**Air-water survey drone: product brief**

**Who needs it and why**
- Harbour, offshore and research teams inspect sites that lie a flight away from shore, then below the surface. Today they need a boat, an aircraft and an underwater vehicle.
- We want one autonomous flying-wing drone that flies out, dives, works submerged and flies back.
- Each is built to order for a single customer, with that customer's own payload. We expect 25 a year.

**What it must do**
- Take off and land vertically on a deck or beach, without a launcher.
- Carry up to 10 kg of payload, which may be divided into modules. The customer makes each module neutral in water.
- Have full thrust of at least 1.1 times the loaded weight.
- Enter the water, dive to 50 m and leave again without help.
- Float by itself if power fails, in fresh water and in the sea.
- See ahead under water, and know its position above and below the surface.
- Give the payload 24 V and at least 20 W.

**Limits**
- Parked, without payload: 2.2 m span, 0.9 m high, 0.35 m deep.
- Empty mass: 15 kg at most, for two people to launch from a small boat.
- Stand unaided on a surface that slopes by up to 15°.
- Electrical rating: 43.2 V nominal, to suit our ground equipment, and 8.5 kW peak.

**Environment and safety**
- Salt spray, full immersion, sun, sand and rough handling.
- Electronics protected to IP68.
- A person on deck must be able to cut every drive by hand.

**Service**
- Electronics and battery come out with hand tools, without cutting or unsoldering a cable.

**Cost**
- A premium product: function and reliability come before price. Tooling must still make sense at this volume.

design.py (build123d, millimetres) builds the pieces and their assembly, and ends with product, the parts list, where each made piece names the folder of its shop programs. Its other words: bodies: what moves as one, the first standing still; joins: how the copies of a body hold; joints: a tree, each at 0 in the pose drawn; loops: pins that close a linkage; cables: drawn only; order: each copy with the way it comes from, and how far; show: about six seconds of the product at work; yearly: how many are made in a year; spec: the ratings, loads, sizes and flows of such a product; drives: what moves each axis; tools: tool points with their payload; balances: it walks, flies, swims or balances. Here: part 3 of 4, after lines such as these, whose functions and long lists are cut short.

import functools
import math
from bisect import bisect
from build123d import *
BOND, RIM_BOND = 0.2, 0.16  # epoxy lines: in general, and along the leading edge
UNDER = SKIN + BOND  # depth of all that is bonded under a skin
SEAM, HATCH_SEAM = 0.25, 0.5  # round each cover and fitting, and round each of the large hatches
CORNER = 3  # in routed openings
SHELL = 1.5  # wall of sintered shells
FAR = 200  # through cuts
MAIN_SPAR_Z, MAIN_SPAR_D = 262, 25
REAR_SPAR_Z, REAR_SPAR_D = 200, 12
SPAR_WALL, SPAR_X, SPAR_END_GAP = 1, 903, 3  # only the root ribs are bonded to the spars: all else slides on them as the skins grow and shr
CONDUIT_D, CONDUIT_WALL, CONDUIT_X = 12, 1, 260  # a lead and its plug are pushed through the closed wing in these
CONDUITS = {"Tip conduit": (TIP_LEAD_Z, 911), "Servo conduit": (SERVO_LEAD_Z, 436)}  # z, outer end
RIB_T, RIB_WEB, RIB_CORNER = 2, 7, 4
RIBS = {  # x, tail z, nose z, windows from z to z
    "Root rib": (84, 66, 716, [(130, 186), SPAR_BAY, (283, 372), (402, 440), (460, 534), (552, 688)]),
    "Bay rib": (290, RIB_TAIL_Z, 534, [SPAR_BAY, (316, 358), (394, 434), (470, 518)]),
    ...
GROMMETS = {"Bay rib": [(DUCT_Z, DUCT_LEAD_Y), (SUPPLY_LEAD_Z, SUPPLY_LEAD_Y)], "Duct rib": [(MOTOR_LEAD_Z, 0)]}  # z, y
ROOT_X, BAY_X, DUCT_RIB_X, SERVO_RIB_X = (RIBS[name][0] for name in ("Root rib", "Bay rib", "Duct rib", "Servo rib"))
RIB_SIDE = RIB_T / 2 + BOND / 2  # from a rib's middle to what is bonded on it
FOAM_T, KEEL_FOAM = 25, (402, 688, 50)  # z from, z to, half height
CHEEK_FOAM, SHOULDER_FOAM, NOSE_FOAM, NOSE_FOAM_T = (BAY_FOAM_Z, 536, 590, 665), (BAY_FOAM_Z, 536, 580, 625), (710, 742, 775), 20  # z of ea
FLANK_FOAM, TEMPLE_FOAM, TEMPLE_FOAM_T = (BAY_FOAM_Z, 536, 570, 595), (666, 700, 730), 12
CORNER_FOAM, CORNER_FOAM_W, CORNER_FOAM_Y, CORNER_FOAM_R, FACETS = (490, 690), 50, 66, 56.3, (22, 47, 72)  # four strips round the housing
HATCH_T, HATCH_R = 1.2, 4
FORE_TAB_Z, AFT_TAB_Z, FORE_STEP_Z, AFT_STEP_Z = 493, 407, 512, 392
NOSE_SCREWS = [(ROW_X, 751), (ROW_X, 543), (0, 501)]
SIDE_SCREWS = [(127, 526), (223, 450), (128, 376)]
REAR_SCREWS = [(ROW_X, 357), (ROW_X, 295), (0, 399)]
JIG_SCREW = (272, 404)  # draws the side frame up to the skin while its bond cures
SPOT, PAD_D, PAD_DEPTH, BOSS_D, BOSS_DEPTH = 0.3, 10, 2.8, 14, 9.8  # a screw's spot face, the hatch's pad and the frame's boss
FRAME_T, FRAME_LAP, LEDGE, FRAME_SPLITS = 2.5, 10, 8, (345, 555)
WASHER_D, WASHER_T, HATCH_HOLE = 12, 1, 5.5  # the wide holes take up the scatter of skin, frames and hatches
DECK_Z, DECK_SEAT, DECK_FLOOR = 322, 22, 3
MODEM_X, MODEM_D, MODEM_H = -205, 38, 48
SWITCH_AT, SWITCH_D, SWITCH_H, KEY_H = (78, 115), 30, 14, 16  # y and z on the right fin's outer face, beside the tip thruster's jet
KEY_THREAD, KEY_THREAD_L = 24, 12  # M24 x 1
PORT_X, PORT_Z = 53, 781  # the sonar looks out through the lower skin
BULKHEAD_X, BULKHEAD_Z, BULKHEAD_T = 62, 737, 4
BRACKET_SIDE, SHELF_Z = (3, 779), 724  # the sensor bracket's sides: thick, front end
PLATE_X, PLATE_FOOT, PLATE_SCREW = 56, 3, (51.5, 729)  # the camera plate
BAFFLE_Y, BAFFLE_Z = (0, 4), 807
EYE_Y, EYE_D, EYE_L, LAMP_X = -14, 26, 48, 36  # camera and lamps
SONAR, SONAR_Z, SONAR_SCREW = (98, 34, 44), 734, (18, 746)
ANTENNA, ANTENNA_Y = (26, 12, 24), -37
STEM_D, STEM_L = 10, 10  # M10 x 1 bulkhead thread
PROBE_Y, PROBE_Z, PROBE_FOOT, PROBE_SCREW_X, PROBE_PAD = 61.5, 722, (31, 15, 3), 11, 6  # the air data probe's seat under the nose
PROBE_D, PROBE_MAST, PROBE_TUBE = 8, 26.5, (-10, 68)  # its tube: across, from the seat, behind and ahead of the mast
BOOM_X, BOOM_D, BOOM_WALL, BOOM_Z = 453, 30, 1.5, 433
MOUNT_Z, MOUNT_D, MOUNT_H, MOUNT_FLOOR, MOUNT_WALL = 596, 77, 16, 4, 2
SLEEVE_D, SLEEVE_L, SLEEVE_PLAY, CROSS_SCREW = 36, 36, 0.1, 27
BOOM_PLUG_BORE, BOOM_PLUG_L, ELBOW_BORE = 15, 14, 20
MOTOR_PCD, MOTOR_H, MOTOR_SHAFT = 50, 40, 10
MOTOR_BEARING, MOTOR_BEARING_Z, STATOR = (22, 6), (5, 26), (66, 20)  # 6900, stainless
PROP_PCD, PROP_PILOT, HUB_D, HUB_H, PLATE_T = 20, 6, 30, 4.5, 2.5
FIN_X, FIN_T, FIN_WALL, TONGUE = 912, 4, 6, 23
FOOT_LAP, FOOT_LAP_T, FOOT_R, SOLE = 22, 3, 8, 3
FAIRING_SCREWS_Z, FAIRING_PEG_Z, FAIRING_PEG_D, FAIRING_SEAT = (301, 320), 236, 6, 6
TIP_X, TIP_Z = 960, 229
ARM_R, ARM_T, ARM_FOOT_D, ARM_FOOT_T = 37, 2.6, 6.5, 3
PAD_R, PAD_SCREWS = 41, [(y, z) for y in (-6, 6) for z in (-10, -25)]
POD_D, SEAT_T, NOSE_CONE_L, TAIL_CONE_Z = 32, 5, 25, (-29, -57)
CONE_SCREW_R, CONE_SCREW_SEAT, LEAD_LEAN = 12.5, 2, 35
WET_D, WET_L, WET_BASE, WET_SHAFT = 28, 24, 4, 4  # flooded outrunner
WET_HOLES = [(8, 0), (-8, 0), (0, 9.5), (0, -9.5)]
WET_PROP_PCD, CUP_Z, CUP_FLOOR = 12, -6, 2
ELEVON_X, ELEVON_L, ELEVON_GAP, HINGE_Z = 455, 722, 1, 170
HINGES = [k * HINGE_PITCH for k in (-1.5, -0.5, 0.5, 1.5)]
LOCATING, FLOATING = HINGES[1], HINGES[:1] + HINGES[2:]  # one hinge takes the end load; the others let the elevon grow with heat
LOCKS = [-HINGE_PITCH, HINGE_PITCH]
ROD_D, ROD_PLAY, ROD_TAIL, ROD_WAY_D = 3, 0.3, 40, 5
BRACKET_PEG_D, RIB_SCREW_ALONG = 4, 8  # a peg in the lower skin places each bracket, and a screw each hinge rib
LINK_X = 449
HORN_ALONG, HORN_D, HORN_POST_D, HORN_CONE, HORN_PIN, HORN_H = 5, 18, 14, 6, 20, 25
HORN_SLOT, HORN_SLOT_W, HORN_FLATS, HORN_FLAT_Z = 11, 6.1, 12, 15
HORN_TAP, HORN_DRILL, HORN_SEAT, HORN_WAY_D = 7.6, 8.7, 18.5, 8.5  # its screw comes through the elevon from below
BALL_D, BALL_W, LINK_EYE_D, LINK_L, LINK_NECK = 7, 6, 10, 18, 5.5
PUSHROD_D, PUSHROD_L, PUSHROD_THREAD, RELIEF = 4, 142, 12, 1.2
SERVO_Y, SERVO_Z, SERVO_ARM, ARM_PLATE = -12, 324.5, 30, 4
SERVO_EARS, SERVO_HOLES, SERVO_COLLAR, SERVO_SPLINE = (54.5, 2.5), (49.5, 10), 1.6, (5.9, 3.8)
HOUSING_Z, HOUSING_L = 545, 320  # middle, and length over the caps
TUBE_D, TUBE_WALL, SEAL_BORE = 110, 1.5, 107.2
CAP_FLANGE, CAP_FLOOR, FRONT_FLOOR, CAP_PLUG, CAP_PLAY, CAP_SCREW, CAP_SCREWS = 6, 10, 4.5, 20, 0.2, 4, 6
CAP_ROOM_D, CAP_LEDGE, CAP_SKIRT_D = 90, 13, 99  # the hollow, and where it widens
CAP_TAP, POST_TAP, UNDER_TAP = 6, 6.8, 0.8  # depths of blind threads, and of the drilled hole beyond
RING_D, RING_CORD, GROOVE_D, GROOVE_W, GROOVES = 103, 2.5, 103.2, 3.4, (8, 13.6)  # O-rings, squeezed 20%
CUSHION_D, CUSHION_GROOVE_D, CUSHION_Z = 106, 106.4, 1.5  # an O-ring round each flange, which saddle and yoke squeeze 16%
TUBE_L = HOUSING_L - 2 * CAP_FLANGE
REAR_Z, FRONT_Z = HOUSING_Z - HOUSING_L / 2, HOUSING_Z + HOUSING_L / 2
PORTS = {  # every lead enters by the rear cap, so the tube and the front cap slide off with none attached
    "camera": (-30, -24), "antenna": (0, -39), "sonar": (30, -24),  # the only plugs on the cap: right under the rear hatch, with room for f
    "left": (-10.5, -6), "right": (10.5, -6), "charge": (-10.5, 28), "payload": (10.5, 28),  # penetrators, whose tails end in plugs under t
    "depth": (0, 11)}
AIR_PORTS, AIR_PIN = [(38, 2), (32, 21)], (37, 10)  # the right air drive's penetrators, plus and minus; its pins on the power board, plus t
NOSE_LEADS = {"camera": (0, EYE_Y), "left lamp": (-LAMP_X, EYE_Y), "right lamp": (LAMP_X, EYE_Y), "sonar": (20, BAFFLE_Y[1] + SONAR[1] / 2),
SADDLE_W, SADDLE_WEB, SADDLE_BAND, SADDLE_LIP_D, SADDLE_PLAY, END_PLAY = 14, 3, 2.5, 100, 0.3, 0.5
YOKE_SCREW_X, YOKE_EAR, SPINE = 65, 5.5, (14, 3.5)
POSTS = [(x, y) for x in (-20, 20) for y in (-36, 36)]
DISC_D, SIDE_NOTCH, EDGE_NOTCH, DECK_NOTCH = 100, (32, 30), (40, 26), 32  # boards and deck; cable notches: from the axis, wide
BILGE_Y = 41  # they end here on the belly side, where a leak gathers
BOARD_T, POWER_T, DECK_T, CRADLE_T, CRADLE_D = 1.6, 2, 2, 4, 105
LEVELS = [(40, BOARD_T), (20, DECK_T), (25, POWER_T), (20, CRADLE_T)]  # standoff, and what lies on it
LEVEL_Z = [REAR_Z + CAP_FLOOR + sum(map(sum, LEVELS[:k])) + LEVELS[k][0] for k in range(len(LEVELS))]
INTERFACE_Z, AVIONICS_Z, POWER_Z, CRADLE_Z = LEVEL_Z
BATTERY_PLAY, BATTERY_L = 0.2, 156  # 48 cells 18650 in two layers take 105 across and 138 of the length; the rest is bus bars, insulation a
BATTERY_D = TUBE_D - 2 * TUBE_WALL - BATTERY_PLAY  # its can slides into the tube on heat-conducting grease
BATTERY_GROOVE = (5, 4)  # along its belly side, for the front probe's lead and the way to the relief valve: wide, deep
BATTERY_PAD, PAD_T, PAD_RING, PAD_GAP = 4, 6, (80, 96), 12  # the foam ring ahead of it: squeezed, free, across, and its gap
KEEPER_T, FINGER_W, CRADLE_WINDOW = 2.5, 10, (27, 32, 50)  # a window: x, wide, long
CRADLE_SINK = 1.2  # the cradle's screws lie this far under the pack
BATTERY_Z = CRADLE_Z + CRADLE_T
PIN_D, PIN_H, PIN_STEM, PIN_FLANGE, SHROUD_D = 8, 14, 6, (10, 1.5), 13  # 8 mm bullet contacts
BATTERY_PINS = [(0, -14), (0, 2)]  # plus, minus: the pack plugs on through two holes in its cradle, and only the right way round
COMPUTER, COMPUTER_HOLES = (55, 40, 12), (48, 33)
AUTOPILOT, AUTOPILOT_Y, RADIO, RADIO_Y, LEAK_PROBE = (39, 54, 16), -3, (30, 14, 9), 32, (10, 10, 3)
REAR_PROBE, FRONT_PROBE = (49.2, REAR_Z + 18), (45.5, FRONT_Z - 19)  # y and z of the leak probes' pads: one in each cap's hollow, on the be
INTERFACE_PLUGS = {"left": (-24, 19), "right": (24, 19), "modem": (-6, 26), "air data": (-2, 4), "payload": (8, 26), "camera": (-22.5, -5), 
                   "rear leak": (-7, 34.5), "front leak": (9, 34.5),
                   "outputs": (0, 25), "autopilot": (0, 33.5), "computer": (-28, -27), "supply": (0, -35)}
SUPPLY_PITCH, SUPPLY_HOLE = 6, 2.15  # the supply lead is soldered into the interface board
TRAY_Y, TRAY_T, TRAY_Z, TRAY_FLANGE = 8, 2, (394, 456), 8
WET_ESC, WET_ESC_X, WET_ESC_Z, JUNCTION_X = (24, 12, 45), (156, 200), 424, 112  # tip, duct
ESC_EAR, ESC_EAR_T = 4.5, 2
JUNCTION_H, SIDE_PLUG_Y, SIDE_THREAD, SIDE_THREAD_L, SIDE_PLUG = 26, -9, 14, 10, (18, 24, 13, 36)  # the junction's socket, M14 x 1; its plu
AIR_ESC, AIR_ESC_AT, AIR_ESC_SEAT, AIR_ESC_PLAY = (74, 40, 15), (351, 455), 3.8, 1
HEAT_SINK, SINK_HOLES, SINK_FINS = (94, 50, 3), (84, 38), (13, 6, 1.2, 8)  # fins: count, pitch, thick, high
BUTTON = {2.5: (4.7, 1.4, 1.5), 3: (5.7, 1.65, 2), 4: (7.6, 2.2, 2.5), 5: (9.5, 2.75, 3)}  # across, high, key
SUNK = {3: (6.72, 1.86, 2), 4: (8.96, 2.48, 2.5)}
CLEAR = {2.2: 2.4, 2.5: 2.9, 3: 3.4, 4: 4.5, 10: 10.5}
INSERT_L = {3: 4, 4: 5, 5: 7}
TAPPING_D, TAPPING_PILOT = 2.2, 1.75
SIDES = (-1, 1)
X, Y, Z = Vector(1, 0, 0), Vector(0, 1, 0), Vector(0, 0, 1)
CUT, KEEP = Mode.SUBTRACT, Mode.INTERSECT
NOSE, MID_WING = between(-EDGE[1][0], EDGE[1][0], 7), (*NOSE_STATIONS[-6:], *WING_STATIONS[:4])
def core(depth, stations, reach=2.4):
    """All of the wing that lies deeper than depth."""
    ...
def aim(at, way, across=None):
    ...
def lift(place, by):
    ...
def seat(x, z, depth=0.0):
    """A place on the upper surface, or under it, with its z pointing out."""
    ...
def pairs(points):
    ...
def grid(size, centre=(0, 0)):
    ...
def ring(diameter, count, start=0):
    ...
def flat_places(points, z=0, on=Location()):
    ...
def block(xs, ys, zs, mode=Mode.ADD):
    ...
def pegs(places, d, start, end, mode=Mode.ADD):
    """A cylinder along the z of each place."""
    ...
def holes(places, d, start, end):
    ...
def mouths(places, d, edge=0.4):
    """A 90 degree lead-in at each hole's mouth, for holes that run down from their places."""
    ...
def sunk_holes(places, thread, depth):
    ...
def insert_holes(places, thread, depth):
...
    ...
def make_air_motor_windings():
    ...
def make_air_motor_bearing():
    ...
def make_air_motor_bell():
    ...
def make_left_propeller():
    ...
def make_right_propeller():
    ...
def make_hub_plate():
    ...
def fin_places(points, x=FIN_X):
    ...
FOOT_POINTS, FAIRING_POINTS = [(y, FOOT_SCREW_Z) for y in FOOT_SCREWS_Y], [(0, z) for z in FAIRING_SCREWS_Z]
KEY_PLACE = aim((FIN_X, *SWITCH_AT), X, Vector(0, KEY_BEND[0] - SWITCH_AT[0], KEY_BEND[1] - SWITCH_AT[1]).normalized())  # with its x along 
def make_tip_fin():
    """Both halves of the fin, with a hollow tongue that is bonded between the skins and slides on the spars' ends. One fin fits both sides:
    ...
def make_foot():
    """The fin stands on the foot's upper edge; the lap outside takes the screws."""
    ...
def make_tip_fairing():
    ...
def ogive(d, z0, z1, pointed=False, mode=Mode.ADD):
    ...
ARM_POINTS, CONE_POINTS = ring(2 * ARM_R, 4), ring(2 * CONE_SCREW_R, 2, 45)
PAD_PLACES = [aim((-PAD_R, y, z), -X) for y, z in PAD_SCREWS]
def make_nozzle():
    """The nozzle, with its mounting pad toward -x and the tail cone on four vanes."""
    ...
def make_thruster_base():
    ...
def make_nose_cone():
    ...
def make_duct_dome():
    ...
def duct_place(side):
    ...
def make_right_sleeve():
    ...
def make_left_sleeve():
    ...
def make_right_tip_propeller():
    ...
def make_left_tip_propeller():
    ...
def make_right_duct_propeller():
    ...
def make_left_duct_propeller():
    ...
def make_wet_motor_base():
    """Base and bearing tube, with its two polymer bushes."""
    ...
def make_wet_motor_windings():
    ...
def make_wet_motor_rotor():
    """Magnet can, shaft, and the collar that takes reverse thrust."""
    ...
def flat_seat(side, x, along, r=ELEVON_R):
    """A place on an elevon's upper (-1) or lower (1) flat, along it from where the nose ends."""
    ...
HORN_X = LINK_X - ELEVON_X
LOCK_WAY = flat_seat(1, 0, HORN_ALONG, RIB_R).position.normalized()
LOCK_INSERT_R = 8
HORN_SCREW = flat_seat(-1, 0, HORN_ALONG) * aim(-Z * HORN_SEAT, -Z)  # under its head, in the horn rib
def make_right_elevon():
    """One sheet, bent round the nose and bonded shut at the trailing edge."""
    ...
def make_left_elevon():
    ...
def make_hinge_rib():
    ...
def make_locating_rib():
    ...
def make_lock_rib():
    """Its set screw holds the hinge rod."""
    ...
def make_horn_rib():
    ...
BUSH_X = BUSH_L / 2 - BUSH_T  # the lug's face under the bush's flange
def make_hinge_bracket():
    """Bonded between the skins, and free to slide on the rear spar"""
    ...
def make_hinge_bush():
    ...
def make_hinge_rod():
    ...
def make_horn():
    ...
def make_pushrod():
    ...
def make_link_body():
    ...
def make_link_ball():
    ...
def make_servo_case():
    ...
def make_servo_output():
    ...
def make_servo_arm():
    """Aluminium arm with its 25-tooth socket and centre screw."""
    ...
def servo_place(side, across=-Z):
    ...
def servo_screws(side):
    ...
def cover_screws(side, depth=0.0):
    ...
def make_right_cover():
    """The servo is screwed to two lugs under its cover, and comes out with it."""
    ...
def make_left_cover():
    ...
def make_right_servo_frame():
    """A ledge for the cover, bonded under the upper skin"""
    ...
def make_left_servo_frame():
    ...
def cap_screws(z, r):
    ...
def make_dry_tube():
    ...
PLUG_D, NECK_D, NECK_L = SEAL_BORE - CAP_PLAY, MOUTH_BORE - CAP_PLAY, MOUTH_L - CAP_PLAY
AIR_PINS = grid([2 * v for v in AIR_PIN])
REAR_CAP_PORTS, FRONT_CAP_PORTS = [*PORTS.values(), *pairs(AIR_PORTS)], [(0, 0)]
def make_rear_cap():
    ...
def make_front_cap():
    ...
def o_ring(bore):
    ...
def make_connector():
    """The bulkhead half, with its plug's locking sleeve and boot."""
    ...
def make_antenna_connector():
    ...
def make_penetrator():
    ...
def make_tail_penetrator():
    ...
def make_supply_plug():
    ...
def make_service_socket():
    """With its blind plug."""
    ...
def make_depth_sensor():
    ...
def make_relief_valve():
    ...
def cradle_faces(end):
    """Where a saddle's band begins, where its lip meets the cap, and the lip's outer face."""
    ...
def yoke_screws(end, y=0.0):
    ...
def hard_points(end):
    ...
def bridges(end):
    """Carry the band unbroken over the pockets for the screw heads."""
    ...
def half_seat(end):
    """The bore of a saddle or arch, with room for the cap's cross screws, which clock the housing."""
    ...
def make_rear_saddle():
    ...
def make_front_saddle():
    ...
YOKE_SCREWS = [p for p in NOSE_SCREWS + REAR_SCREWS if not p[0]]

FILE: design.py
def make_yoke():
    """Two arches hold the housing in its saddles; the spine between them carries two strips of foam, and the hatches along the centre line."""
    top = TUBE_D / 2 + SADDLE_PLAY
    seats = [seat(*p, PAD_DEPTH) for p in YOKE_SCREWS]
    with BuildPart() as yoke:
        add(core(UNDER, NOSE))
        block(span(SPINE[0] / 2 - 2), (-FAR, -top - 1), (AFT_TAB_Z, FORE_TAB_Z), KEEP)
        block(span(SPINE[0] / 2), (-top - SPINE[1], -top), (REAR_Z, FRONT_Z))
        for s in SIDES:
            block((s * (SPINE[0] / 2 - SHELL), s * SPINE[0] / 2), (-CORNER_FOAM_Y, -top), (FORE_TAB_Z + 2 * PAD_D, CORNER_FOAM[1]))
        for end in SIDES:
            inner, _, outer = cradle_faces(end)
            pegs(HERE, 2 * (top + SADDLE_BAND), inner, outer)
            bridges(end)
            block(span(YOKE_SCREW_X + 6), (-YOKE_EAR, 0), (inner, outer))
            block(span(FAR), (0, FAR), (inner, outer), CUT)
            half_seat(end)
            holes(yoke_screws(end), CLEAR[4], 0, YOKE_EAR)
        for place in seats:
            pegs([place], PAD_D + 2, (place.position.Y + top + 1.5), 0)
        holes(HERE, 2 * top, REAR_Z, FRONT_Z)
        insert_holes(seats, 4, 6.2)
    return yoke.part


def disc_plan(d=DISC_D, side_notches=True, hole=3.2, upper_notch=EDGE_NOTCH[0]):
    """The outline of the boards and the deck, clear of the bilge, with notches by which the leads pass."""
    with BuildSketch() as plan:
        Circle(d / 2)
        with Locations((0, BILGE_Y + d / 4)):
            Rectangle(d, d / 2, mode=CUT)
        for (start, width), angles in (((upper_notch, EDGE_NOTCH[1]), (270,)), (SIDE_NOTCH, (0, 180) if side_notches else ())):
            for angle in angles:
                with Locations(Rot(0, 0, angle) * Pos(start + d / 4, 0)):
                    RectangleRounded(d / 2, width, CORNER, mode=CUT)
        with Locations(*POSTS):
            Circle(hole / 2, mode=CUT)
    return plan.sketch


def make_interface_board():
    with BuildPart() as board:
        extrude(disc_plan(), amount=BOARD_T, dir=Z)
        holes([Pos(s * SUPPLY_PITCH / 2, 0) * Pos(INTERFACE_PLUGS["supply"]) for s in SIDES], SUPPLY_HOLE, 0, BOARD_T)
    return board.part


PIN_HOLE = PIN_STEM + 0.1


def make_power_board():
    with BuildPart() as board:
        extrude(disc_plan(side_notches=False), amount=POWER_T, dir=Z)
        holes(flat_places(BATTERY_PINS + AIR_PINS), PIN_HOLE, 0, POWER_T)
    return board.part


def make_power_pin():
    r, flange, high = PIN_D / 2, PIN_FLANGE[0] / 2, PIN_FLANGE[1]
    with BuildPart() as pin:
        turned([(0, -POWER_T), (PIN_STEM / 2, -POWER_T), (PIN_STEM / 2, 0), (flange, 0), (flange, high), (r, high), (r, PIN_H - 1), (r - 1, PIN_H), (0, PIN_H)])
    return pin.part


COMPUTER_POINTS = grid(COMPUTER_HOLES)


def make_deck():
    """Carries the bought modules, and spreads their heat."""
    with BuildPart() as deck:
        extrude(disc_plan(hole=CLEAR[3], upper_notch=DECK_NOTCH), amount=DECK_T, dir=Z)
        holes(flat_places(COMPUTER_POINTS), CLEAR[2.5], 0, DECK_T)
    return deck.part


def make_battery_cradle():
    """The pack stands on it, clocked by its two sockets; its thin leads pass the windows."""
    with BuildPart() as cradle:
        extrude(disc_plan(CRADLE_D, False, CLEAR[3]), amount=CRADLE_T, dir=Z)
        holes(flat_places(POSTS, CRADLE_T), SUNK[3][0] + 2 * SEAM, -CRADLE_SINK, 0)
        sunk_holes(flat_places(POSTS, CRADLE_T - CRADLE_SINK), 3, CRADLE_T)
        holes(flat_places(BATTERY_PINS), SHROUD_D + 2 * SEAM, 0, CRADLE_T)
        mouths(flat_places(BATTERY_PINS, CRADLE_T), SHROUD_D + 2 * SEAM)
        with BuildSketch():
            with Locations(*pairs([(CRADLE_WINDOW[0], 0)])):
                RectangleRounded(*CRADLE_WINDOW[1:], 8)
        extrude(amount=CRADLE_T, mode=CUT)
    return cradle.part


def make_battery_pad():
    with BuildSketch() as plan:
        Circle(PAD_RING[1] / 2)
        Circle(PAD_RING[0] / 2, mode=CUT)
        with Locations((0, PAD_RING[1] / 2)):
            Rectangle(PAD_GAP, PAD_RING[1] / 2, mode=CUT)
    return plate(plan.sketch, PAD_T)


KEEPER_Z = BATTERY_Z + BATTERY_L + BATTERY_PAD


def make_battery_keeper():
    """The front cap's skirt presses it on the pad, and so holds the pack. Its finger carries the front leak probe into the cap's hollow."""
    inner, rim, outer, high = PAD_RING[0] / 2, CAP_SKIRT_D / 2, CRADLE_D / 2, FRONT_Z - CAP_FLANGE - CAP_PLUG - KEEPER_Z
    y, z = FRONT_PROBE
    with BuildPart() as keeper:
        turned([(inner, 0), (outer - 0.5, 0), (outer, 0.5), (outer, high), (rim, high), (rim, KEEPER_T), (inner, KEEPER_T)])
        block(span(FINGER_W / 2), (y - FRAME_T, y), (KEEPER_T, z + LEAK_PROBE[1] / 2 - KEEPER_Z))
        block(span(BATTERY_GROOVE[0] / 2), (y, outer), (0, high), CUT)
    return keeper.part

def module(size, r, points=(), thread=3, depth=5):
    """A bought module on z = 0, with tapped holes in that face."""
    with BuildPart() as case:
        with BuildSketch():
            RectangleRounded(size[0], size[1], r)
        extrude(amount=size[2])
        chamfer(case.edges().group_by(Axis.Z)[-1], 0.8)
        if points:
            holes(flat_places(points), thread, 0, depth)
    return case.part


def make_battery():
    """The cells are bonded into an aluminium can. Its two shrouded sockets reach through the cradle to the power board's pins."""
    sockets = down(BATTERY_PINS, POWER_Z + POWER_T + PIN_FLANGE[1] + 0.5 - BATTERY_Z)
    with BuildPart() as pack:
        pegs(HERE, BATTERY_D, 0, BATTERY_L)
        chamfer(pack.edges().filter_by(GeomType.CIRCLE), 1)
        block(span(BATTERY_GROOVE[0] / 2), (BATTERY_D / 2 - BATTERY_GROOVE[1], BATTERY_D), (0, BATTERY_L), CUT)
        pegs(sockets, SHROUD_D, sockets[0].position.Z, 0)
        holes(sockets, PIN_D, -PIN_H, 0)
        mouths(sockets, PIN_D, 1)
    return pack.part


def make_computer():
    return module(COMPUTER, 3, grid(COMPUTER_HOLES), 2.5)


def make_autopilot():
    return module(AUTOPILOT, 4)


def make_radio():
    return module(RADIO, 1.5)


def make_leak_probe():
    return module(LEAK_PROBE, 4)


def potted_block(high):
    """With two ears."""
    ears = ring(WET_ESC[0] + 2 * ESC_EAR, 2)
    with BuildPart() as case:
        add(module((WET_ESC[0], WET_ESC[2], high), 3))
        with BuildSketch():
            SlotCenterPoint((0, 0), ears[0], 2 * ESC_EAR - 1)
        extrude(amount=ESC_EAR_T)
        holes(flat_places(ears), CLEAR[3], 0, ESC_EAR_T)
    return case.part


def make_water_controller():
    return potted_block(WET_ESC[1])


SIDE_SOCKET = aim((0, -WET_ESC[2] / 2, TRAY_Y - SIDE_PLUG_Y), -Y, X)  # on the junction's aft face


def make_junction():
    with BuildPart() as case:
        add(potted_block(JUNCTION_H))
        pegs([SIDE_SOCKET], SIDE_THREAD, 0, SIDE_THREAD_L)
    return case.part


def make_side_plug():
    sleeve, long, boot, length = SIDE_PLUG
    with BuildPart() as plug:
        pegs(HERE, sleeve, 0, long)
        pegs(HERE, boot, long, length)
        holes(HERE, SIDE_THREAD, 0, SIDE_THREAD_L + 1)
    return plug.part


def make_air_controller():
    """Potted on the back of its heat sink, whose fins run with the wash."""
    count, pitch, thick, high = SINK_FINS
    with BuildPart() as case:
        for size, amount in ((HEAT_SINK, HEAT_SINK[2]), (AIR_ESC, -AIR_ESC[2])):
            with BuildSketch():
                RectangleRounded(*size[:2], CORNER)
            extrude(amount=amount)
        with GridLocations(pitch, 0, count, 1):
            block(span(thick / 2), span(HEAT_SINK[1] / 2 - 1), (HEAT_SINK[2], HEAT_SINK[2] + high))
        holes(flat_places(grid(SINK_HOLES)), CLEAR[3], 0, HEAT_SINK[2])
    return case.part


# ---------------------------------------------------------------- sensors

EYES = [NOSE_LEADS[name] for name in ("camera", "left lamp", "right lamp")]
SONAR_Y = NOSE_LEADS["sonar"][1]
SONAR_SCREWS, PLATE_SCREWS = ([aim((s * x, BAFFLE_Y[0], z), -Y) for s in SIDES] for x, z in (SONAR_SCREW, PLATE_SCREW))
BULKHEAD = (BULKHEAD_Z, BULKHEAD_Z + BULKHEAD_T)
PROBE_PLACE = aim((0, PROBE_Y, PROBE_Z), Y, -X)
PROBE_POINTS = ring(2 * PROBE_SCREW_X, 2)
PROBE_SCREWS = flat_places(PROBE_POINTS, on=PROBE_PLACE)


def make_sensor_bracket():
    """Two sides and a bulkhead, bonded to the lower skin and the front saddle, carry the grey baffle between camera and sonar. A pad seats the air data probe."""
    aft, (side, front) = cradle_faces(1)[2] + BOND / 2, BRACKET_SIDE
    with BuildPart() as bracket:
        add(core(UNDER, NOSE))
        block(span(BULKHEAD_X), (BAFFLE_Y[0], FAR), (aft, front), KEEP)
        block(span(BULKHEAD_X - side), span(FAR), (BULKHEAD[1], front), CUT)
        with BuildPart(mode=CUT):
            block(span(BULKHEAD_X - side), span(FAR), (aft, BULKHEAD[0]))
            block(span(PROBE_FOOT[0] / 2 + HATCH_R), (PROBE_Y - PROBE_PAD, FAR), (aft, BULKHEAD[0]), CUT)
        with BuildSketch(Plane(PROBE_PLACE)):
            RectangleRounded(*(v + 2 * HATCH_SEAM for v in PROBE_FOOT[:2]), CORNER)
        extrude(amount=PROBE_PAD, mode=CUT)
        holes([PROBE_PLACE], PROBE_D + HATCH_SEAM, -PROBE_PAD, 0)
        insert_holes(PROBE_SCREWS, 3, PROBE_PAD)
        block(span(BULKHEAD_X), BAFFLE_Y, (SHELF_Z, front))
        block(span(PORT_X - 1), BAFFLE_Y, (front, BAFFLE_Z))
        block(span(SONAR[0] / 2 + SEAM), (BAFFLE_Y[1], BAFFLE_Y[1] + SONAR[1] + SEAM), BULKHEAD, CUT)
        holes(flat_places([(x, SONAR_Y + SONAR[1] / 2 + 9) for x in (-40, -20, 0, 20, 40)]), 12, *BULKHEAD)
        holes(SONAR_SCREWS, CLEAR[3], -BULKHEAD_T, 0)
        pegs(PLATE_SCREWS, 8, -7, 0)
        insert_holes(PLATE_SCREWS, 3, 7)
    return bracket.part


def make_camera_plate():
    """Carries camera, lamps and antenna, and comes out aft through the nose hatch."""
    with BuildPart() as holder:
        block(span(PLATE_X), (ANTENNA_Y - ANTENNA[1] / 2 - 1, BAFFLE_Y[0]), BULKHEAD)
        fillet(holder.edges().filter_by(Axis.Z).group_by(Axis.Y)[0], EYE_D / 2)
        block(span(PLATE_X), (BAFFLE_Y[0] - PLATE_FOOT, BAFFLE_Y[0]), (SHELF_Z, BULKHEAD_Z))
        holes(flat_places(EYES), CLEAR[10], *BULKHEAD)
        with BuildSketch(Plane.XY.offset(BULKHEAD_Z)):  # the antenna's lead is laid in from the edge
            with Locations((NOSE_LEADS["antenna"][0], ANTENNA_Y - ANTENNA[1] / 2)):
                SlotCenterToCenter(ANTENNA[1], 5, rotation=90)
        extrude(amount=BULKHEAD_T, mode=CUT)
        holes(PLATE_SCREWS, CLEAR[3], 0, PLATE_FOOT)
    return holder.part


def can(d, length, edge=1.0, recess=0.0):
    """A sealed round unit on z = 0, with an M10 x 1 stem below."""
    with BuildPart() as unit:
        pegs(HERE, d, 0, length)
        fillet(unit.edges().sort_by(Axis.Z)[-1], edge)
        pegs(HERE, STEM_D, -STEM_L - BULKHEAD_T, 0)
        if recess:
            holes(HERE, d - 6, length - recess, length)
    return unit.part


def make_camera():
    with BuildPart() as camera:
        add(can(EYE_D, EYE_L, recess=1))
        ogive(EYE_D - 9, EYE_L - 1, EYE_L + 4)
    return camera.part


def make_lamp():
    return can(EYE_D, EYE_L, recess=2)


def make_modem():
    return can(MODEM_D, MODEM_H, 4)


def make_arming_switch():
    with BuildPart() as switch:
        add(can(SWITCH_D, SWITCH_H, 0.5))
        pegs(HERE, KEY_THREAD, SWITCH_H, SWITCH_H + KEY_THREAD_L)
    return switch.part


def make_arming_key():
    """A captive cap with the magnet in it: screwed home it arms, and three turns out it stops. An O-ring inside brakes it."""
    with BuildPart() as key:
        pegs(HERE, SWITCH_D, 0, KEY_H)
        fillet(key.edges().sort_by(Axis.Z)[-1], 3)
        holes(HERE, KEY_THREAD, 0, KEY_THREAD_L + 1)
    return key.part


def make_air_data_probe():
    """A pitot-static tube on a mast, with its sensors and the compass potted in the foot and a socket in the stem."""
    aft, ahead = PROBE_TUBE
    nose = [aim((0, ahead, PROBE_MAST), Y)]
    with BuildPart() as probe:
        with BuildSketch():
            RectangleRounded(*PROBE_FOOT[:2], CORNER - HATCH_SEAM)
        extrude(amount=PROBE_FOOT[2])
        with BuildSketch():
            SlotOverall(PROBE_FOOT[1] - 1, PROBE_D - 2, rotation=90)
        extrude(amount=PROBE_MAST)
        pegs(nose, PROBE_D, aft - ahead, 0)
        fillet(probe.edges().filter_by(GeomType.CIRCLE).sort_by(Axis.Y)[-1], PROBE_D / 2 - 1.5)
        holes(nose, 2, -10, 0)
        pegs(HERE, PROBE_D, -PROBE_PAD - 2, 0)
        holes(flat_places(PROBE_POINTS), CLEAR[3], 0, PROBE_FOOT[2])
    return probe.part


def make_antenna():
    return module(ANTENNA, 3)


def make_sonar():
    with BuildPart() as head:
        add(module(SONAR, 5))
        holes([Pos(0, -SONAR_Y, -SONAR_Z) * p for p in SONAR_SCREWS], 3, -BULKHEAD_T - 7, 0)
    return head.part


# ---------------------------------------------------------------- fasteners

def hexagon(across, start, end, mode=Mode.ADD):
    with BuildSketch(Plane.XY.offset(start)) as section:
        RegularPolygon(across / 2, 6, major_radius=False)
    extrude(section.sketch, amount=end - start, mode=mode)


def shank(d, length):
    return [(0, -length), (d * 0.38, -length), (d / 2, d * 0.12 - length)]


@functools.cache
def button_screw(d, length):
    across, high, key = BUTTON[d]
    with BuildPart() as screw:
        with BuildSketch(Plane.XZ):
            with BuildLine():
                Polyline((key * 0.62, high), (0, high), *shank(d, length), (d / 2, 0), (across / 2, 0), (across / 2, high * 0.15))
                RadiusArc((across / 2, high * 0.15), (key * 0.62, high), -across * 0.6)
            make_face()
        revolve(axis=Axis.Z)
        hexagon(key, high * 0.35, high, CUT)
    return screw.part


@functools.cache
def sunk_screw(d, length):
    across, high, key = SUNK[d]
    with BuildPart() as screw:
        turned([(0, 0), *shank(d, length), (d / 2, -high), (across / 2, 0)])
        hexagon(key, -high * 0.7, 0, CUT)
    return screw.part


def tapping_screw(length):
    r = TAPPING_D / 2
    with BuildPart() as screw:
        turned([(0, 1.8), (0, -length), (0.2, -length), (r, 1.8 - length), (r, 0), (2.1, 0), (2.1, 1.1), (1.4, 1.8)])
        with PolarLocations(0, 2, 0, 180):
            block(span(1.1), span(0.25), (0.8, 1.8), CUT)
    return screw.part


def make_set_screw():
    with BuildPart() as screw:
        turned([(0, 0), *shank(3, 6), (1.5, 0)])
        hexagon(1.5, -2, 0, CUT)
    return screw.part


def insert(d):
    with BuildPart() as bush:
        pegs(HERE, d + 1, -INSERT_L[d], 0)
        holes(HERE, d, -INSERT_L[d], 0)
    return bush.part


def thin_nut(d, across, high):
    with BuildPart() as nut:
        hexagon(across, 0, high)
        holes(HERE, d, 0, high)
    return nut.part


def standoff(length):
    with BuildPart() as pillar:
        hexagon(5.5, 0, length)
        pegs(HERE, 3, -6, 0)
        holes(HERE, 3, length - 7, length)
    return pillar.part


def make_washer():
    return tube(WASHER_D, (WASHER_D - 4.3) / 2, WASHER_T)


# ---------------------------------------------------------------- where each copy lies, left before right

def turn(side):
    return Rot(0, 0, 90 - 90 * side)


def each(place):
    """Places for both sides, from one that gives a side's place or places."""
    return [p for s in SIDES for p in (place(s) if isinstance(place(s), list) else [place(s)])]


def on_rib(x, thickness):
    return aim((x + thickness / 2, 0, 0), -X, Z)


def motor_place(side, by=0.0):
    return Pos(side * BOOM_X, 0, MOUNT_Z + MOUNT_FLOOR + by)


def tip_place(side):
    return turn(side) * Pos(TIP_X, 0, TIP_Z)


def wet(places):
    """The same places on all four water drives: the tips, then the ducts."""
    return [on * p for on in each(tip_place) + each(duct_place) for p in places]


def elevon_place(side, x=0.0):
    return Pos(side * (ELEVON_X + x), 0, HINGE_Z)


def horn_place(side):
    return elevon_place(side, HORN_X) * flat_seat(-1, 0, HORN_ALONG) * turn(side)


def link_ends(side):
    """The balls' centres: on the servo's arm, and in the horn."""
    return Vector(side * LINK_X, SERVO_Y - SERVO_ARM, SERVO_Z), lift(horn_place(side), HORN_PIN).position


def link_places(side):
    a, b = link_ends(side)
    return [aim(a, a - b, X), aim(b, b - a, X)]


def lock_places(side, r):
    return [elevon_place(side, x) * aim(LOCK_WAY * r, LOCK_WAY) for x in LOCKS]


def junction_place(side):
    return aim((side * JUNCTION_X, TRAY_Y, WET_ESC_Z), -Y, X)


def deck_place(x):
    return aim((x, -DECK_SEAT, DECK_Z), -Y)


def down(points, z):
    return [aim((x, y, z), -Z, X) for x, y in points]


LR = {-1: "Left", 1: "Right"}
HATCH_SCREWS = pairs(NOSE_SCREWS + SIDE_SCREWS + REAR_SCREWS)
INSERTS = {  # thread: (the copy that it is set in, its place)
    4: [*[(f"{name}-1", seat(*p, PAD_DEPTH)) for name, zone in FRAMES.items() for p in frame_screws(*zone)],
        *[(f"{LR[s]} frame-1", seat(s * JIG_SCREW[0], JIG_SCREW[1], UNDER)) for s in SIDES],
        *[("Yoke-1", seat(*p, PAD_DEPTH)) for p in YOKE_SCREWS],
        *[(name, p) for name, end in (("Rear saddle-1", -1), ("Front saddle-1", 1)) for p in yoke_screws(end)]],
    3: [*[(f"Tip fin-{k}", turn(s) * p) for k, s in enumerate(SIDES, 1) for p in fin_places(FOOT_POINTS + FAIRING_POINTS)],
        *[(f"Nozzle-{k}", tip_place(s) * p) for k, s in enumerate(SIDES, 1) for p in PAD_PLACES],
        *[(f"{LR[s]} {name}-1", p) for s in SIDES for name, places in (("tray", esc_screws(s)), ("cover", servo_screws(s)), ("servo frame", cover_screws(s, PAD_DEPTH))) for p in places],
        *[(f"Lock rib-{k}", p) for k, p in enumerate(each(lambda s: lock_places(s, LOCK_INSERT_R)), 1)],
        *[(f"{LR[s]} controller frame-1", p) for s in SIDES for p in sink_screws(s)],
        *[("Sensor bracket-1", p) for p in PLATE_SCREWS + PROBE_SCREWS]],
    5: [(name, p) for name, end in (("Rear saddle-1", -1), ("Front saddle-1", 1)) for p in hard_points(end)],
}
AT = {
    **{name: each(lambda s: on_rib(s * x, RIB_T)) for name, (x, *_) in RIBS.items()},
    "Keel foam": each(lambda s: on_rib(s * (ROOT_X - RIB_SIDE - FOAM_T / 2), FOAM_T)),
    **{name: each(lambda s: on_rib(s * (x + t / 2), t)) for name, x, t in (
        ("Cheek foam", CHEEK_X, FOAM_T), ("Shoulder foam", SHOULDER_X, FOAM_T), ("Flank foam", FLANK_X, FOAM_T), ("Temple foam", CHEEK_X, TEMPLE_FOAM_T), ("Nose foam", NOSE_FOAM_X, NOSE_FOAM_T))},
    "Bay foam": each(lambda s: turn(s) * aim(Y * FOAM_T / 2, -Y, X)),
    **{name: each(lambda s: aim((s * CONDUIT_X, 0, z), s * X)) for name, (z, _) in CONDUITS.items()},
    "Corner foam": [Pos(s * shift, 0, sum(CORNER_FOAM) / 2) * Rot(90 - 90 * way, 90 - 90 * s, 0)  # two on the keel foam, then two on the yoke
                    for way, shift in ((1, ROOT_X - RIB_SIDE - FOAM_T - SPINE[0] / 2 - BOND - CORNER_FOAM_W), (-1, 0)) for s in SIDES],
    "Grommet": each(lambda s: [aim((s * (RIBS[name][0] + RIB_T / 2), y, z), s * X) for name, places in GROMMETS.items() for z, y in places]),
    "Turned": each(turn),
    "Boom": each(lambda s: Pos(s * BOOM_X, 0, BOOM_Z)),
    "Boom plug": each(lambda s: Pos(s * BOOM_X, 0, MOUNT_Z - CROSS_SCREW) * Rot(0, 180, 0)),
    "Lead bush": each(lambda s: Pos(s * BOOM_X, 0, MOUNT_Z - CROSS_SCREW + BOOM_PLUG_L / 2)),
    "Motor mount": each(lambda s: motor_place(s, -MOUNT_FLOOR)),
    "Air motor": each(motor_place),
    "Air motor bearing": each(lambda s: [motor_place(s, z) for z in MOTOR_BEARING_Z]),
    "Hub plate": each(lambda s: motor_place(s, MOTOR_H + HUB_H)),
    "Mount screw": each(lambda s: [motor_place(s, -MOUNT_FLOOR) * p for p in cross_screws(-CROSS_SCREW, SLEEVE_D / 2)]),
    "Air motor screw": each(lambda s: [motor_place(s) * p for p in down(ring(MOTOR_PCD, 4, 45), -MOUNT_FLOOR)]),
    "Propeller screw": each(lambda s: flat_places(ring(PROP_PCD, 4, 45), MOTOR_H + HUB_H + PLATE_T, motor_place(s))),
    "Foot screw": each(lambda s: [turn(s) * p for p in fin_places(FOOT_POINTS, FIN_X + FOOT_LAP_T)]),
    "Fairing screw": each(lambda s: [turn(s) * p for p in fin_places(FAIRING_POINTS, FIN_X + FAIRING_SEAT)]),
    "Nozzle": each(tip_place),
    "Nose cone": each(lambda s: lift(tip_place(s), SEAT_T)),
    "Duct dome": each(lambda s: lift(duct_place(s), SEAT_T)),
    "Pad screw": each(lambda s: [lift(tip_place(s) * p, TIP_X - PAD_R - FIN_X) for p in PAD_PLACES]),
    "Arm screw": each(lambda s: flat_places(ARM_POINTS, ARM_FOOT_T, tip_place(s))),
    "Wet motor": wet(HERE),
    "Wet motor screw": wet(flat_places(WET_HOLES, SEAT_T)),
    "Cone screw": wet(flat_places(CONE_POINTS, SEAT_T + CONE_SCREW_SEAT)),
    "Cup screw": wet(down(ring(WET_PROP_PCD, 2), -WET_L - CUP_FLOOR)),
    "Hinge bracket": each(lambda s: [elevon_place(s, x) for x in HINGES]),
    "Hinge bush": each(lambda s: [elevon_place(s, x) * aim(X * BUSH_X, X) for x in HINGES]),
    "Hinge rib": each(lambda s: [elevon_place(s, x) for x in FLOATING]),
    "Locating rib": each(lambda s: elevon_place(s, LOCATING)),
    "Lock rib": each(lambda s: [elevon_place(s, x) for x in LOCKS]),
    "Rib screw": each(lambda s: [elevon_place(s, x) * flat_seat(1, 0, RIB_SCREW_ALONG) for x in HINGES]),
    "Horn rib": each(lambda s: elevon_place(s, HORN_X)),
    "Hinge rod": each(lambda s: aim(elevon_place(s, -ELEVON_L / 2).position, s * X)),
    "Set screw": each(lambda s: lock_places(s, ROD_D / 2 + 6)),
    "Horn": each(horn_place),
    "Horn screw": each(lambda s: elevon_place(s, HORN_X) * HORN_SCREW),
    "Horn pin": each(lambda s: aim(link_ends(s)[1] - s * X * HORN_FLATS / 2, -s * X)),
    "Link screw": each(lambda s: aim(link_ends(s)[0] - s * X * BALL_W / 2, -s * X)),
    "Link": each(link_places),
    "Jam nut": each(lambda s: [p * aim(-Z * LINK_L, -Z) for p in link_places(s)]),
    "Pushrod": each(lambda s: lift(link_places(s)[0], -(link_ends(s)[0] - link_ends(s)[1]).length / 2)),
    "Servo": each(servo_place),
    "Servo arm": each(lambda s: servo_place(s, -Y)),
    "Servo screw": each(lambda s: [lift(p, SERVO_EARS[1]) for p in servo_screws(s)]),
    "Cover screw": each(cover_screws),
    "Air controller": each(air_esc_place),
    "Heat sink screw": each(lambda s: [lift(p, HEAT_SINK[2]) for p in sink_screws(s)]),
    "Junction": each(junction_place),
    "Side plug": each(lambda s: junction_place(s) * SIDE_SOCKET),
    "Supply plug": each(supply_places),
    "Service socket": SERVICE_PLACES,
    "Water controller": each(lambda s: [aim((s * x, TRAY_Y, WET_ESC_Z), -Y, X) for x in WET_ESC_X]),
    "Controller screw": each(lambda s: [lift(p, ESC_EAR_T) for p in esc_screws(s)]),
    "Cap ring": [Pos(0, 0, HOUSING_Z + end * (TUBE_L / 2 - z - GROOVE_W / 2)) for end in SIDES for z in GROOVES],
    "Cushion ring": [Pos(0, 0, HOUSING_Z + end * (HOUSING_L / 2 - CUSHION_Z - GROOVE_W / 2)) for end in SIDES],
    "Cap screw": [p for end in SIDES for p in cap_screws(HOUSING_Z + end * (TUBE_L / 2 - CAP_SCREW), TUBE_D / 2)],
    "Connector": down([PORTS[name] for name in ("camera", "sonar")], REAR_Z),
    "Penetrator": down(pairs(AIR_PORTS), REAR_Z),
    "Tail penetrator": down([PORTS[name] for name in ("left", "right", "charge", "payload")], REAR_Z),
    "Leak probe": [aim((0, *at), way, X) for at, way in ((REAR_PROBE, -Y), (FRONT_PROBE, Y))],
    "Power pin": flat_places(BATTERY_PINS, POWER_Z + POWER_T) + down(AIR_PINS, POWER_Z),
    **{f"Standoff {length}": [p for (long, _), z in zip(LEVELS, LEVEL_Z) if long == length for p in flat_places(POSTS, z - long)] for length, _ in LEVELS},
    "Computer screw": flat_places(COMPUTER_POINTS, AVIONICS_Z + DECK_T),
    "Cradle screw": flat_places(POSTS, BATTERY_Z - CRADLE_SINK),
    "Yoke screw": each(lambda end: yoke_screws(end, -YOKE_EAR)),
    "Payload screw": each(hard_points),
    "Probe screw": [lift(p, PROBE_FOOT[2]) for p in PROBE_SCREWS],
    "Lamp": flat_places(EYES[1:], BULKHEAD_Z + BULKHEAD_T),
    "Stem nut": down(EYES, BULKHEAD_Z) + [deck_place(MODEM_X) * aim(-Z * DECK_FLOOR, -Z), KEY_PLACE * aim(-Z * FIN_T, -Z)],
    "Sonar screw": SONAR_SCREWS,
    "Plate screw": [lift(p, PLATE_FOOT) for p in PLATE_SCREWS],
    "Washer": [seat(*p, SPOT) for p in HATCH_SCREWS],
    "Hatch screw": [seat(*p, SPOT - WASHER_T) for p in HATCH_SCREWS],
    "Frame screw": [seat(*p) for p in pairs([JIG_SCREW])],
    **{f"Insert M{thread}": [p for _, p in places] for thread, places in INSERTS.items()},
}


def copies(piece, where):
    return [place * piece for place in AT[where]]


if __name__ == "__main__":
    assembly = Compound(children=[
        Location() * make_upper_skin(),  # Upper skin-1
        turn(-1) * make_lower_skin(),  # Lower skin-1
        aim((-SPAR_X, 0, MAIN_SPAR_Z), X, Z) * make_main_spar(),  # Main spar-1
        aim((-SPAR_X, 0, REAR_SPAR_Z), X, Z) * make_rear_spar(),  # Rear spar-1
        *copies(make_root_rib(), "Root rib"),  # Root rib
        *copies(make_bay_rib(), "Bay rib"),  # Bay rib
        *copies(make_duct_rib(), "Duct rib"),  # Duct rib
        *copies(make_servo_rib(), "Servo rib"),  # Servo rib
        *copies(make_outer_rib(), "Outer rib"),  # Outer rib
        *copies(make_tip_rib(), "Tip rib"),  # Tip rib
        *copies(make_nose_edge_strip(), "Turned"),  # Nose edge strip
        *copies(make_inner_edge_strip(), "Turned"),  # Inner edge strip
        *copies(make_outer_edge_strip(), "Turned"),  # Outer edge strip
        *copies(make_tip_conduit(), "Tip conduit"),  # Tip conduit
        *copies(make_servo_conduit(), "Servo conduit"),  # Servo conduit
        *copies(make_keel_foam(), "Keel foam"),  # Keel foam
        *copies(make_cheek_foam(), "Cheek foam"),  # Cheek foam
        *copies(make_shoulder_foam(), "Shoulder foam"),  # Shoulder foam
        *copies(make_flank_foam(), "Flank foam"),  # Flank foam
        *copies(make_temple_foam(), "Temple foam"),  # Temple foam
        *copies(make_bay_foam(), "Bay foam"),  # Bay foam
        *copies(make_nose_foam(), "Nose foam"),  # Nose foam
        *copies(make_corner_foam(), "Corner foam"),  # Corner foam
        *copies(make_grommet(), "Grommet"),  # Grommet
        Location() * make_nose_hatch(),  # Nose hatch-1
        Location() * make_rear_hatch(),  # Rear hatch-1
        Location() * make_left_hatch(),  # Left hatch-1
        Location() * make_right_hatch(),  # Right hatch-1
        Location() * make_nose_frame(),  # Nose frame-1
        Location() * make_rear_frame(),  # Rear frame-1
        Location() * make_left_frame(),  # Left frame-1
        Location() * make_right_frame(),  # Right frame-1
        Location() * make_nose_window(),  # Nose window-1
        *copies(make_washer(), "Washer"),  # Washer
        *copies(button_screw(4, 8), "Hatch screw"),  # Hatch screw
        *copies(button_screw(4, 8), "Frame screw"),  # Frame screw
        *copies(insert(5), "Insert M5"),  # Insert M5
        *copies(insert(4), "Insert M4"),  # Insert M4
        *copies(insert(3), "Insert M3"),  # Insert M3
        *copies(make_boom_socket(), "Turned"),  # Boom socket
        *copies(make_boom(), "Boom"),  # Boom
        *copies(make_boom_plug(), "Boom plug"),  # Boom plug
        *copies(make_lead_bush(), "Lead bush"),  # Lead bush
        *copies(make_motor_mount(), "Motor mount"),  # Motor mount
        *copies(sunk_screw(4, 10), "Mount screw"),  # Mount screw
        *copies(make_air_motor_base(), "Air motor"),  # Air motor base
        *copies(make_air_motor_windings(), "Air motor"),  # Air motor windings
        *copies(make_air_motor_bearing(), "Air motor bearing"),  # Air motor bearing
        *copies(make_air_motor_bell(), "Air motor"),  # Air motor bell
        *copies(sunk_screw(4, 10), "Air motor screw"),  # Air motor screw
        motor_place(-1, MOTOR_H) * make_left_propeller(),  # Left propeller-1
        motor_place(1, MOTOR_H) * make_right_propeller(),  # Right propeller-1
        *copies(make_hub_plate(), "Hub plate"),  # Hub plate
        *copies(sunk_screw(3, 12), "Propeller screw"),  # Propeller screw
        *copies(make_tip_fin(), "Turned"),  # Tip fin
        *copies(make_foot(), "Turned"),  # Foot
        *copies(button_screw(3, 6), "Foot screw"),  # Foot screw
        *copies(make_tip_fairing(), "Turned"),  # Tip fairing
        *copies(button_screw(3, 10), "Fairing screw"),  # Fairing screw
        *copies(make_nozzle(), "Nozzle"),  # Nozzle
        *copies(make_thruster_base(), "Nozzle"),  # Thruster base
        *copies(make_nose_cone(), "Nose cone"),  # Nose cone
        *copies(sunk_screw(3, 12), "Pad screw"),  # Pad screw
        *copies(tapping_screw(9.5), "Arm screw"),  # Arm screw
        tip_place(-1) * make_left_tip_propeller(),  # Left tip propeller-1

        tip_place(1) * make_right_tip_propeller(),  # Right tip propeller-1
        Location() * make_left_sleeve(),  # Left sleeve-1
        Location() * make_right_sleeve(),  # Right sleeve-1
        *copies(make_duct_dome(), "Duct dome"),  # Duct dome
        duct_place(-1) * make_left_duct_propeller(),  # Left duct propeller-1
        duct_place(1) * make_right_duct_propeller(),  # Right duct propeller-1
        *copies(make_wet_motor_base(), "Wet motor"),  # Wet motor base
        *copies(make_wet_motor_windings(), "Wet motor"),  # Wet motor windings
        *copies(make_wet_motor_rotor(), "Wet motor"),  # Wet motor rotor
        *copies(sunk_screw(3, 8), "Wet motor screw"),  # Wet motor screw
        *copies(tapping_screw(6.5), "Cone screw"),  # Cone screw
        *copies(button_screw(2.5, 5), "Cup screw"),  # Cup screw
        elevon_place(-1) * make_left_elevon(),  # Left elevon-1
        elevon_place(1) * make_right_elevon(),  # Right elevon-1
        *copies(make_hinge_rib(), "Hinge rib"),  # Hinge rib
        *copies(make_locating_rib(), "Locating rib"),  # Locating rib
        *copies(make_lock_rib(), "Lock rib"),  # Lock rib
        *copies(make_horn_rib(), "Horn rib"),  # Horn rib
        *copies(tapping_screw(6.5), "Rib screw"),  # Rib screw
        *copies(make_hinge_bracket(), "Hinge bracket"),  # Hinge bracket
        *copies(make_hinge_bush(), "Hinge bush"),  # Hinge bush
        *copies(make_hinge_rod(), "Hinge rod"),  # Hinge rod
        *copies(make_set_screw(), "Set screw"),  # Set screw
        *copies(make_horn(), "Horn"),  # Horn
        *copies(button_screw(4, 25), "Horn screw"),  # Horn screw
        *copies(button_screw(3, 12), "Horn pin"),  # Horn pin
        *copies(make_pushrod(), "Pushrod"),  # Pushrod
        *copies(thin_nut(3, 5.5, 1.5), "Jam nut"),  # Jam nut
        *copies(make_link_body(), "Link"),  # Link body
        *copies(make_link_ball(), "Link"),  # Link ball
        *copies(button_screw(3, 10), "Link screw"),  # Link screw
        *copies(make_servo_case(), "Servo"),  # Servo case
        *copies(make_servo_output(), "Servo"),  # Servo output
        *copies(make_servo_arm(), "Servo arm"),  # Servo arm
        *copies(button_screw(3, 6), "Servo screw"),  # Servo screw
        Location() * make_left_cover(),  # Left cover-1
        Location() * make_right_cover(),  # Right cover-1
        Location() * make_left_servo_frame(),  # Left servo frame-1
        Location() * make_right_servo_frame(),  # Right servo frame-1
        *copies(sunk_screw(3, 8), "Cover screw"),  # Cover screw
        Location() * make_left_tray(),  # Left tray-1
        Location() * make_right_tray(),  # Right tray-1
        Location() * make_left_controller_frame(),  # Left controller frame-1
        Location() * make_right_controller_frame(),  # Right controller frame-1
        *copies(make_air_controller(), "Air controller"),  # Air controller
        *copies(button_screw(3, 8), "Heat sink screw"),  # Heat sink screw
        *copies(make_water_controller(), "Water controller"),  # Water controller
        *copies(make_junction(), "Junction"),  # Junction
        *copies(make_side_plug(), "Side plug"),  # Side plug
        *copies(make_supply_plug(), "Supply plug"),  # Supply plug
        *copies(make_service_socket(), "Service socket"),  # Service socket
        *copies(button_screw(3, 6), "Controller screw"),  # Controller screw
        Location() * make_rear_saddle(),  # Rear saddle-1
        Location() * make_front_saddle(),  # Front saddle-1
        *copies(button_screw(5, 8), "Payload screw"),  # Payload screw
        Location() * make_yoke(),  # Yoke-1
        *copies(button_screw(4, 10), "Yoke screw"),  # Yoke screw
        Pos(0, 0, REAR_Z + CAP_FLANGE) * make_dry_tube(),  # Dry tube-1
        Pos(0, 0, REAR_Z) * make_rear_cap(),  # Rear cap-1
        Pos(0, 0, FRONT_Z) * Rot(0, 180, 0) * make_front_cap(),  # Front cap-1
        *copies(o_ring(RING_D), "Cap ring"),  # Cap ring
        *copies(o_ring(CUSHION_D), "Cushion ring"),  # Cushion ring
        *copies(button_screw(3, 6), "Cap screw"),  # Cap screw
        *copies(make_connector(), "Connector"),  # Connector
        *copies(make_penetrator(), "Penetrator"),  # Penetrator
        *copies(make_tail_penetrator(), "Tail penetrator"),  # Tail penetrator
        down([PORTS["antenna"]], REAR_Z)[0] * make_antenna_connector(),  # Antenna connector-1
        down([PORTS["depth"]], REAR_Z)[0] * make_depth_sensor(),  # Depth sensor-1
        Pos(0, 0, FRONT_Z) * make_relief_valve(),  # Relief valve-1
        *copies(make_leak_probe(), "Leak probe"),  # Leak probe
        *copies(standoff(20), "Standoff 20"),  # Standoff 20
        *copies(standoff(25), "Standoff 25"),  # Standoff 25
        *copies(standoff(40), "Standoff 40"),  # Standoff 40
        Pos(0, 0, INTERFACE_Z) * make_interface_board(),  # Interface board-1
        Pos(0, 0, POWER_Z) * make_power_board(),  # Power board-1
        *copies(make_power_pin(), "Power pin"),  # Power pin
        Pos(0, 0, AVIONICS_Z) * make_deck(),  # Deck-1
        Pos(0, 0, AVIONICS_Z) * Rot(0, 180, 0) * make_computer(),  # Computer-1
        *copies(button_screw(2.5, 5), "Computer screw"),  # Computer screw
        Pos(0, AUTOPILOT_Y, AVIONICS_Z + DECK_T) * make_autopilot(),  # Autopilot-1
        Pos(0, RADIO_Y, AVIONICS_Z + DECK_T) * make_radio(),  # Radio-1
        Pos(0, 0, CRADLE_Z) * make_battery_cradle(),  # Battery cradle-1
        *copies(sunk_screw(3, 8), "Cradle screw"),  # Cradle screw
        Pos(0, 0, BATTERY_Z) * make_battery(),  # Battery-1
        Pos(0, 0, KEEPER_Z - (BATTERY_PAD + PAD_T) / 2) * make_battery_pad(),  # Battery pad-1
        Pos(0, 0, KEEPER_Z) * make_battery_keeper(),  # Battery keeper-1
        Location() * make_sensor_bracket(),  # Sensor bracket-1
        Location() * make_camera_plate(),  # Camera plate-1
        *copies(button_screw(3, 8), "Plate screw"),  # Plate screw
        Pos(*EYES[0], BULKHEAD_Z + BULKHEAD_T) * make_camera(),  # Camera-1
        *copies(make_lamp(), "Lamp"),  # Lamp
        Pos(0, ANTENNA_Y, BULKHEAD_Z + BULKHEAD_T) * make_antenna(),  # Antenna-1
        Pos(0, SONAR_Y, SONAR_Z) * make_sonar(),  # Sonar-1
        *copies(button_screw(3, 8), "Sonar screw"),  # Sonar screw
        PROBE_PLACE * make_air_data_probe(),  # Air data probe-1
        *copies(button_screw(3, 8), "Probe screw"),  # Probe screw
        deck_place(MODEM_X) * make_modem(),  # Modem-1
        KEY_PLACE * make_arming_switch(),  # Arming switch-1
        lift(KEY_PLACE, SWITCH_H) * make_arming_key(),  # Arming key-1
        *copies(thin_nut(STEM_D, 16, 5), "Stem nut"),  # Stem nut
    ])


# ---------------------------------------------------------------- the product

BLUE, BLACK, GREY, NYLON = "#0f4ba5 paint", "#1c1c1e plastic", "#8e8e8a plastic", "#d9d9d4 plastic"
ALUMINIUM, STAINLESS = "aluminium 6061-T6", "stainless steel 316"
AIR_MOTOR = "waterproof brushless outrunner motor 6620, 280 KV, 12S, 90 A rated, 115 A and 4.5 kW peak, two stainless 6900 bearings"
WET_MOTOR = "flooded brushless outrunner motor 2213, 170 KV, 12S 150 W, potted windings, polymer bearings"
SERVO = "underwater servo, standard size, oil-filled and compensated for 100 m, steel gears 400:1, magnetic encoder, current limit, 7.4 V 5 A, 5 N m, with an 8 mm sealed plug and 25T aluminium arm"
ARMING = "sealed changeover reed switch, 100 V 0.5 A, with a captive screw-down magnetic key and O-ring brake, stem M10 x 1, and a 2 mm three-core tail from its side"
LINK = "ball link M3, stainless ball, bore 3"


def thread(male, d, start, end, pitch=0.5):
    return {"male": male, "d": d, "pitch": pitch, "from": list(start), "to": list(end)}


def tapped_at(points, d, z0, z1, pitch=0.5):
    return [thread(False, d, (x, y, z0), (x, y, z1), pitch) for x, y in points]


def studded(d, z0, z1, pitch=0.5):
    return [thread(True, d, (0, 0, z0), (0, 0, z1), pitch)]


def made(names, material, finish, **more):
    return {name: {"folder": name.lower().replace(" ", "_"), "material": material, "finish": finish, **more} for name in names}


def unit(bought, material, finish, grams, threads=None):
    return {"bought": bought, "material": material, "finish": finish, "grams": grams, **({"threads": threads} if threads else {})}


def handed(*names):
    return [f"{LR[s]} {name}" for name in names for s in SIDES]


SCREWS = {  # every thread in metal is set with medium threadlocker, the hatch screws with a nylon patch
    "ISO7380 M5x8": ["Payload screw"], "ISO7380 M4x8": ["Hatch screw", "Frame screw"], "ISO7380 M4x10": ["Yoke screw"], "ISO7380 M4x25": ["Horn screw"], "ISO7380 M3x6": ["Foot screw", "Servo screw", "Controller screw", "Cap screw"],
    "ISO7380 M3x8": ["Sonar screw", "Plate screw", "Heat sink screw", "Probe screw"], "ISO7380 M3x10": ["Fairing screw", "Link screw"], "ISO7380 M3x12": ["Horn pin"], "ISO7380 M2.5x5": ["Cup screw", "Computer screw"],
    "ISO10642 M4x10": ["Mount screw", "Air motor screw"], "ISO10642 M3x8": ["Wet motor screw", "Cover screw", "Cradle screw"], "ISO10642 M3x12": ["Propeller screw", "Pad screw"],
    "TAPPING 2.2x9.5": ["Arm screw"], "TAPPING 2.2x6.5": ["Cone screw", "Rib screw"], "ISO4026 M3x6": ["Set screw"], "ISO4035 M3": ["Jam nut"], "ISO4035 M10x1": ["Stem nut"],
}
EDGE_STRIPS = ("Nose edge strip", "Inner edge strip", "Outer edge strip")
BLACK_SCREWS = ("Cover screw", "Mount screw", "Air motor screw", "Arm screw", "Cone screw", "Rib screw", "Fairing screw")
STEM, PORT_STEM = studded(STEM_D, 0, -STEM_L - BULKHEAD_T, 1), studded(STEM_D, 0, -STEM_L, 1)
CAP_THREADS = [thread(False, 3, p.position, lift(p, -CAP_TAP).position) for p in cap_screws(CAP_FLANGE + CAP_SCREW, NECK_D / 2)]
PIECES = {
    **made(["Upper skin", "Lower skin"], "ABS", BLUE),
    **made(["Nose hatch", "Rear hatch", *handed("hatch"), "Boom socket", "Tip fin"], "PA12", BLUE),
    **made(["Tip fairing", "Nozzle", "Thruster base", "Nose cone", "Duct dome", *handed("sleeve", "tip propeller", "duct propeller", "cover", "servo frame"), "Hinge rib", "Locating rib", "Lock rib", "Horn rib", "Hinge bracket"], "PA12", BLACK),
    **made(CONDUITS, "ABS", BLACK),
    **made([*FRAMES, *handed("tray", "controller frame"), *EDGE_STRIPS, "Rear saddle", "Front saddle", "Yoke", "Battery cradle", "Battery keeper"], "PA12", "#3a3a3c plastic"),
    **made(["Foot"], "PA12", GREY),
    **made(["Sensor bracket", "Camera plate"], "PA12", NYLON),
    **made(["Nose window"], "resin", "clear"),
    **made(RIBS, "phenolic laminate", "#2b2622 plastic"),
    **made(["Keel foam", "Cheek foam", "Shoulder foam", "Flank foam", "Temple foam", "Bay foam", "Nose foam", "Corner foam"], "foam", "#e3c84a plastic"),
    **made(["Battery pad"], "foam", "black rubber"),
    **made(handed("elevon"), "ASA", "#222426 plastic"),
    **made(["Main spar", "Rear spar", "Dry tube", "Boom", "Motor mount"], ALUMINIUM, "black anodised"),
    **made(["Boom plug"], ALUMINIUM, "black anodised", threads=[thread(False, 4, p.position, lift(p, (BOOM_PLUG_BORE - BOOM_PLUG_D) / 2).position, 0.7) for p in cross_screws(0, BOOM_PLUG_D / 2)]),
    **made(["Hub plate"], ALUMINIUM, "aluminium"),
    **made(["Deck"], "aluminium 5052-H32", "aluminium"),
    **made(["Horn"], ALUMINIUM, "aluminium", threads=tapped_at([(0, 0)], 4, 0, HORN_TAP, 0.7) + [thread(False, 3, (HORN_SLOT_W / 2, 0, HORN_PIN), (HORN_FLATS / 2, 0, HORN_PIN))]),
    **made(["Hinge rod"], STAINLESS, "stainless steel"),
    **made(["Pushrod"], STAINLESS, "stainless steel", threads=[t for s in SIDES for t in studded(3, s * (PUSHROD_L / 2 - PUSHROD_THREAD), s * PUSHROD_L / 2)]),
    **made(["Rear cap"], ALUMINIUM, "black anodised", threads=tapped_at(REAR_CAP_PORTS, STEM_D, 0, CAP_FLOOR, 1) + tapped_at(POSTS, 3, CAP_FLOOR, CAP_FLOOR - POST_TAP) + CAP_THREADS),
    **made(["Front cap"], ALUMINIUM, "black anodised", threads=tapped_at(FRONT_CAP_PORTS, STEM_D, 0, FRONT_FLOOR, 1) + CAP_THREADS),
    **made(["Interface board", "Power board"], "FR4", "green plastic"),
    **{name: {"bought": size, "material": STAINLESS, "finish": "blackened steel" if name in BLACK_SCREWS else "stainless steel"} for size, names in SCREWS.items() for name in names},
    **{f"Insert M{d}": {"bought": f"INSERT M{d}x{length}"} for d, length in INSERT_L.items()},
    **{f"Standoff {length}": unit(f"male-female hexagon standoff M3 x {length} + 6, 5.5 across flats, aluminium", "aluminium", "aluminium", round(0.07 * length, 1),
                                  studded(3, 0, -6) + tapped_at([(0, 0)], 3, length, length - 7)) for length, _ in LEVELS},
    "Washer": unit("large washer ISO7093 M4, 12 x 1, stainless, captive on its screw", STAINLESS, "stainless steel", 0.8),
    **{name: {"bought": f"ORING {d}x{RING_CORD}", "material": "rubber NBR", "finish": "black rubber"} for name, d in (("Cap ring", RING_D), ("Cushion ring", CUSHION_D))},
    "Grommet": {**unit("rubber grommet for a 20 mm hole, 20 x 16, 2 mm panel", "rubber", "black rubber", 1.7), "flexible": True},
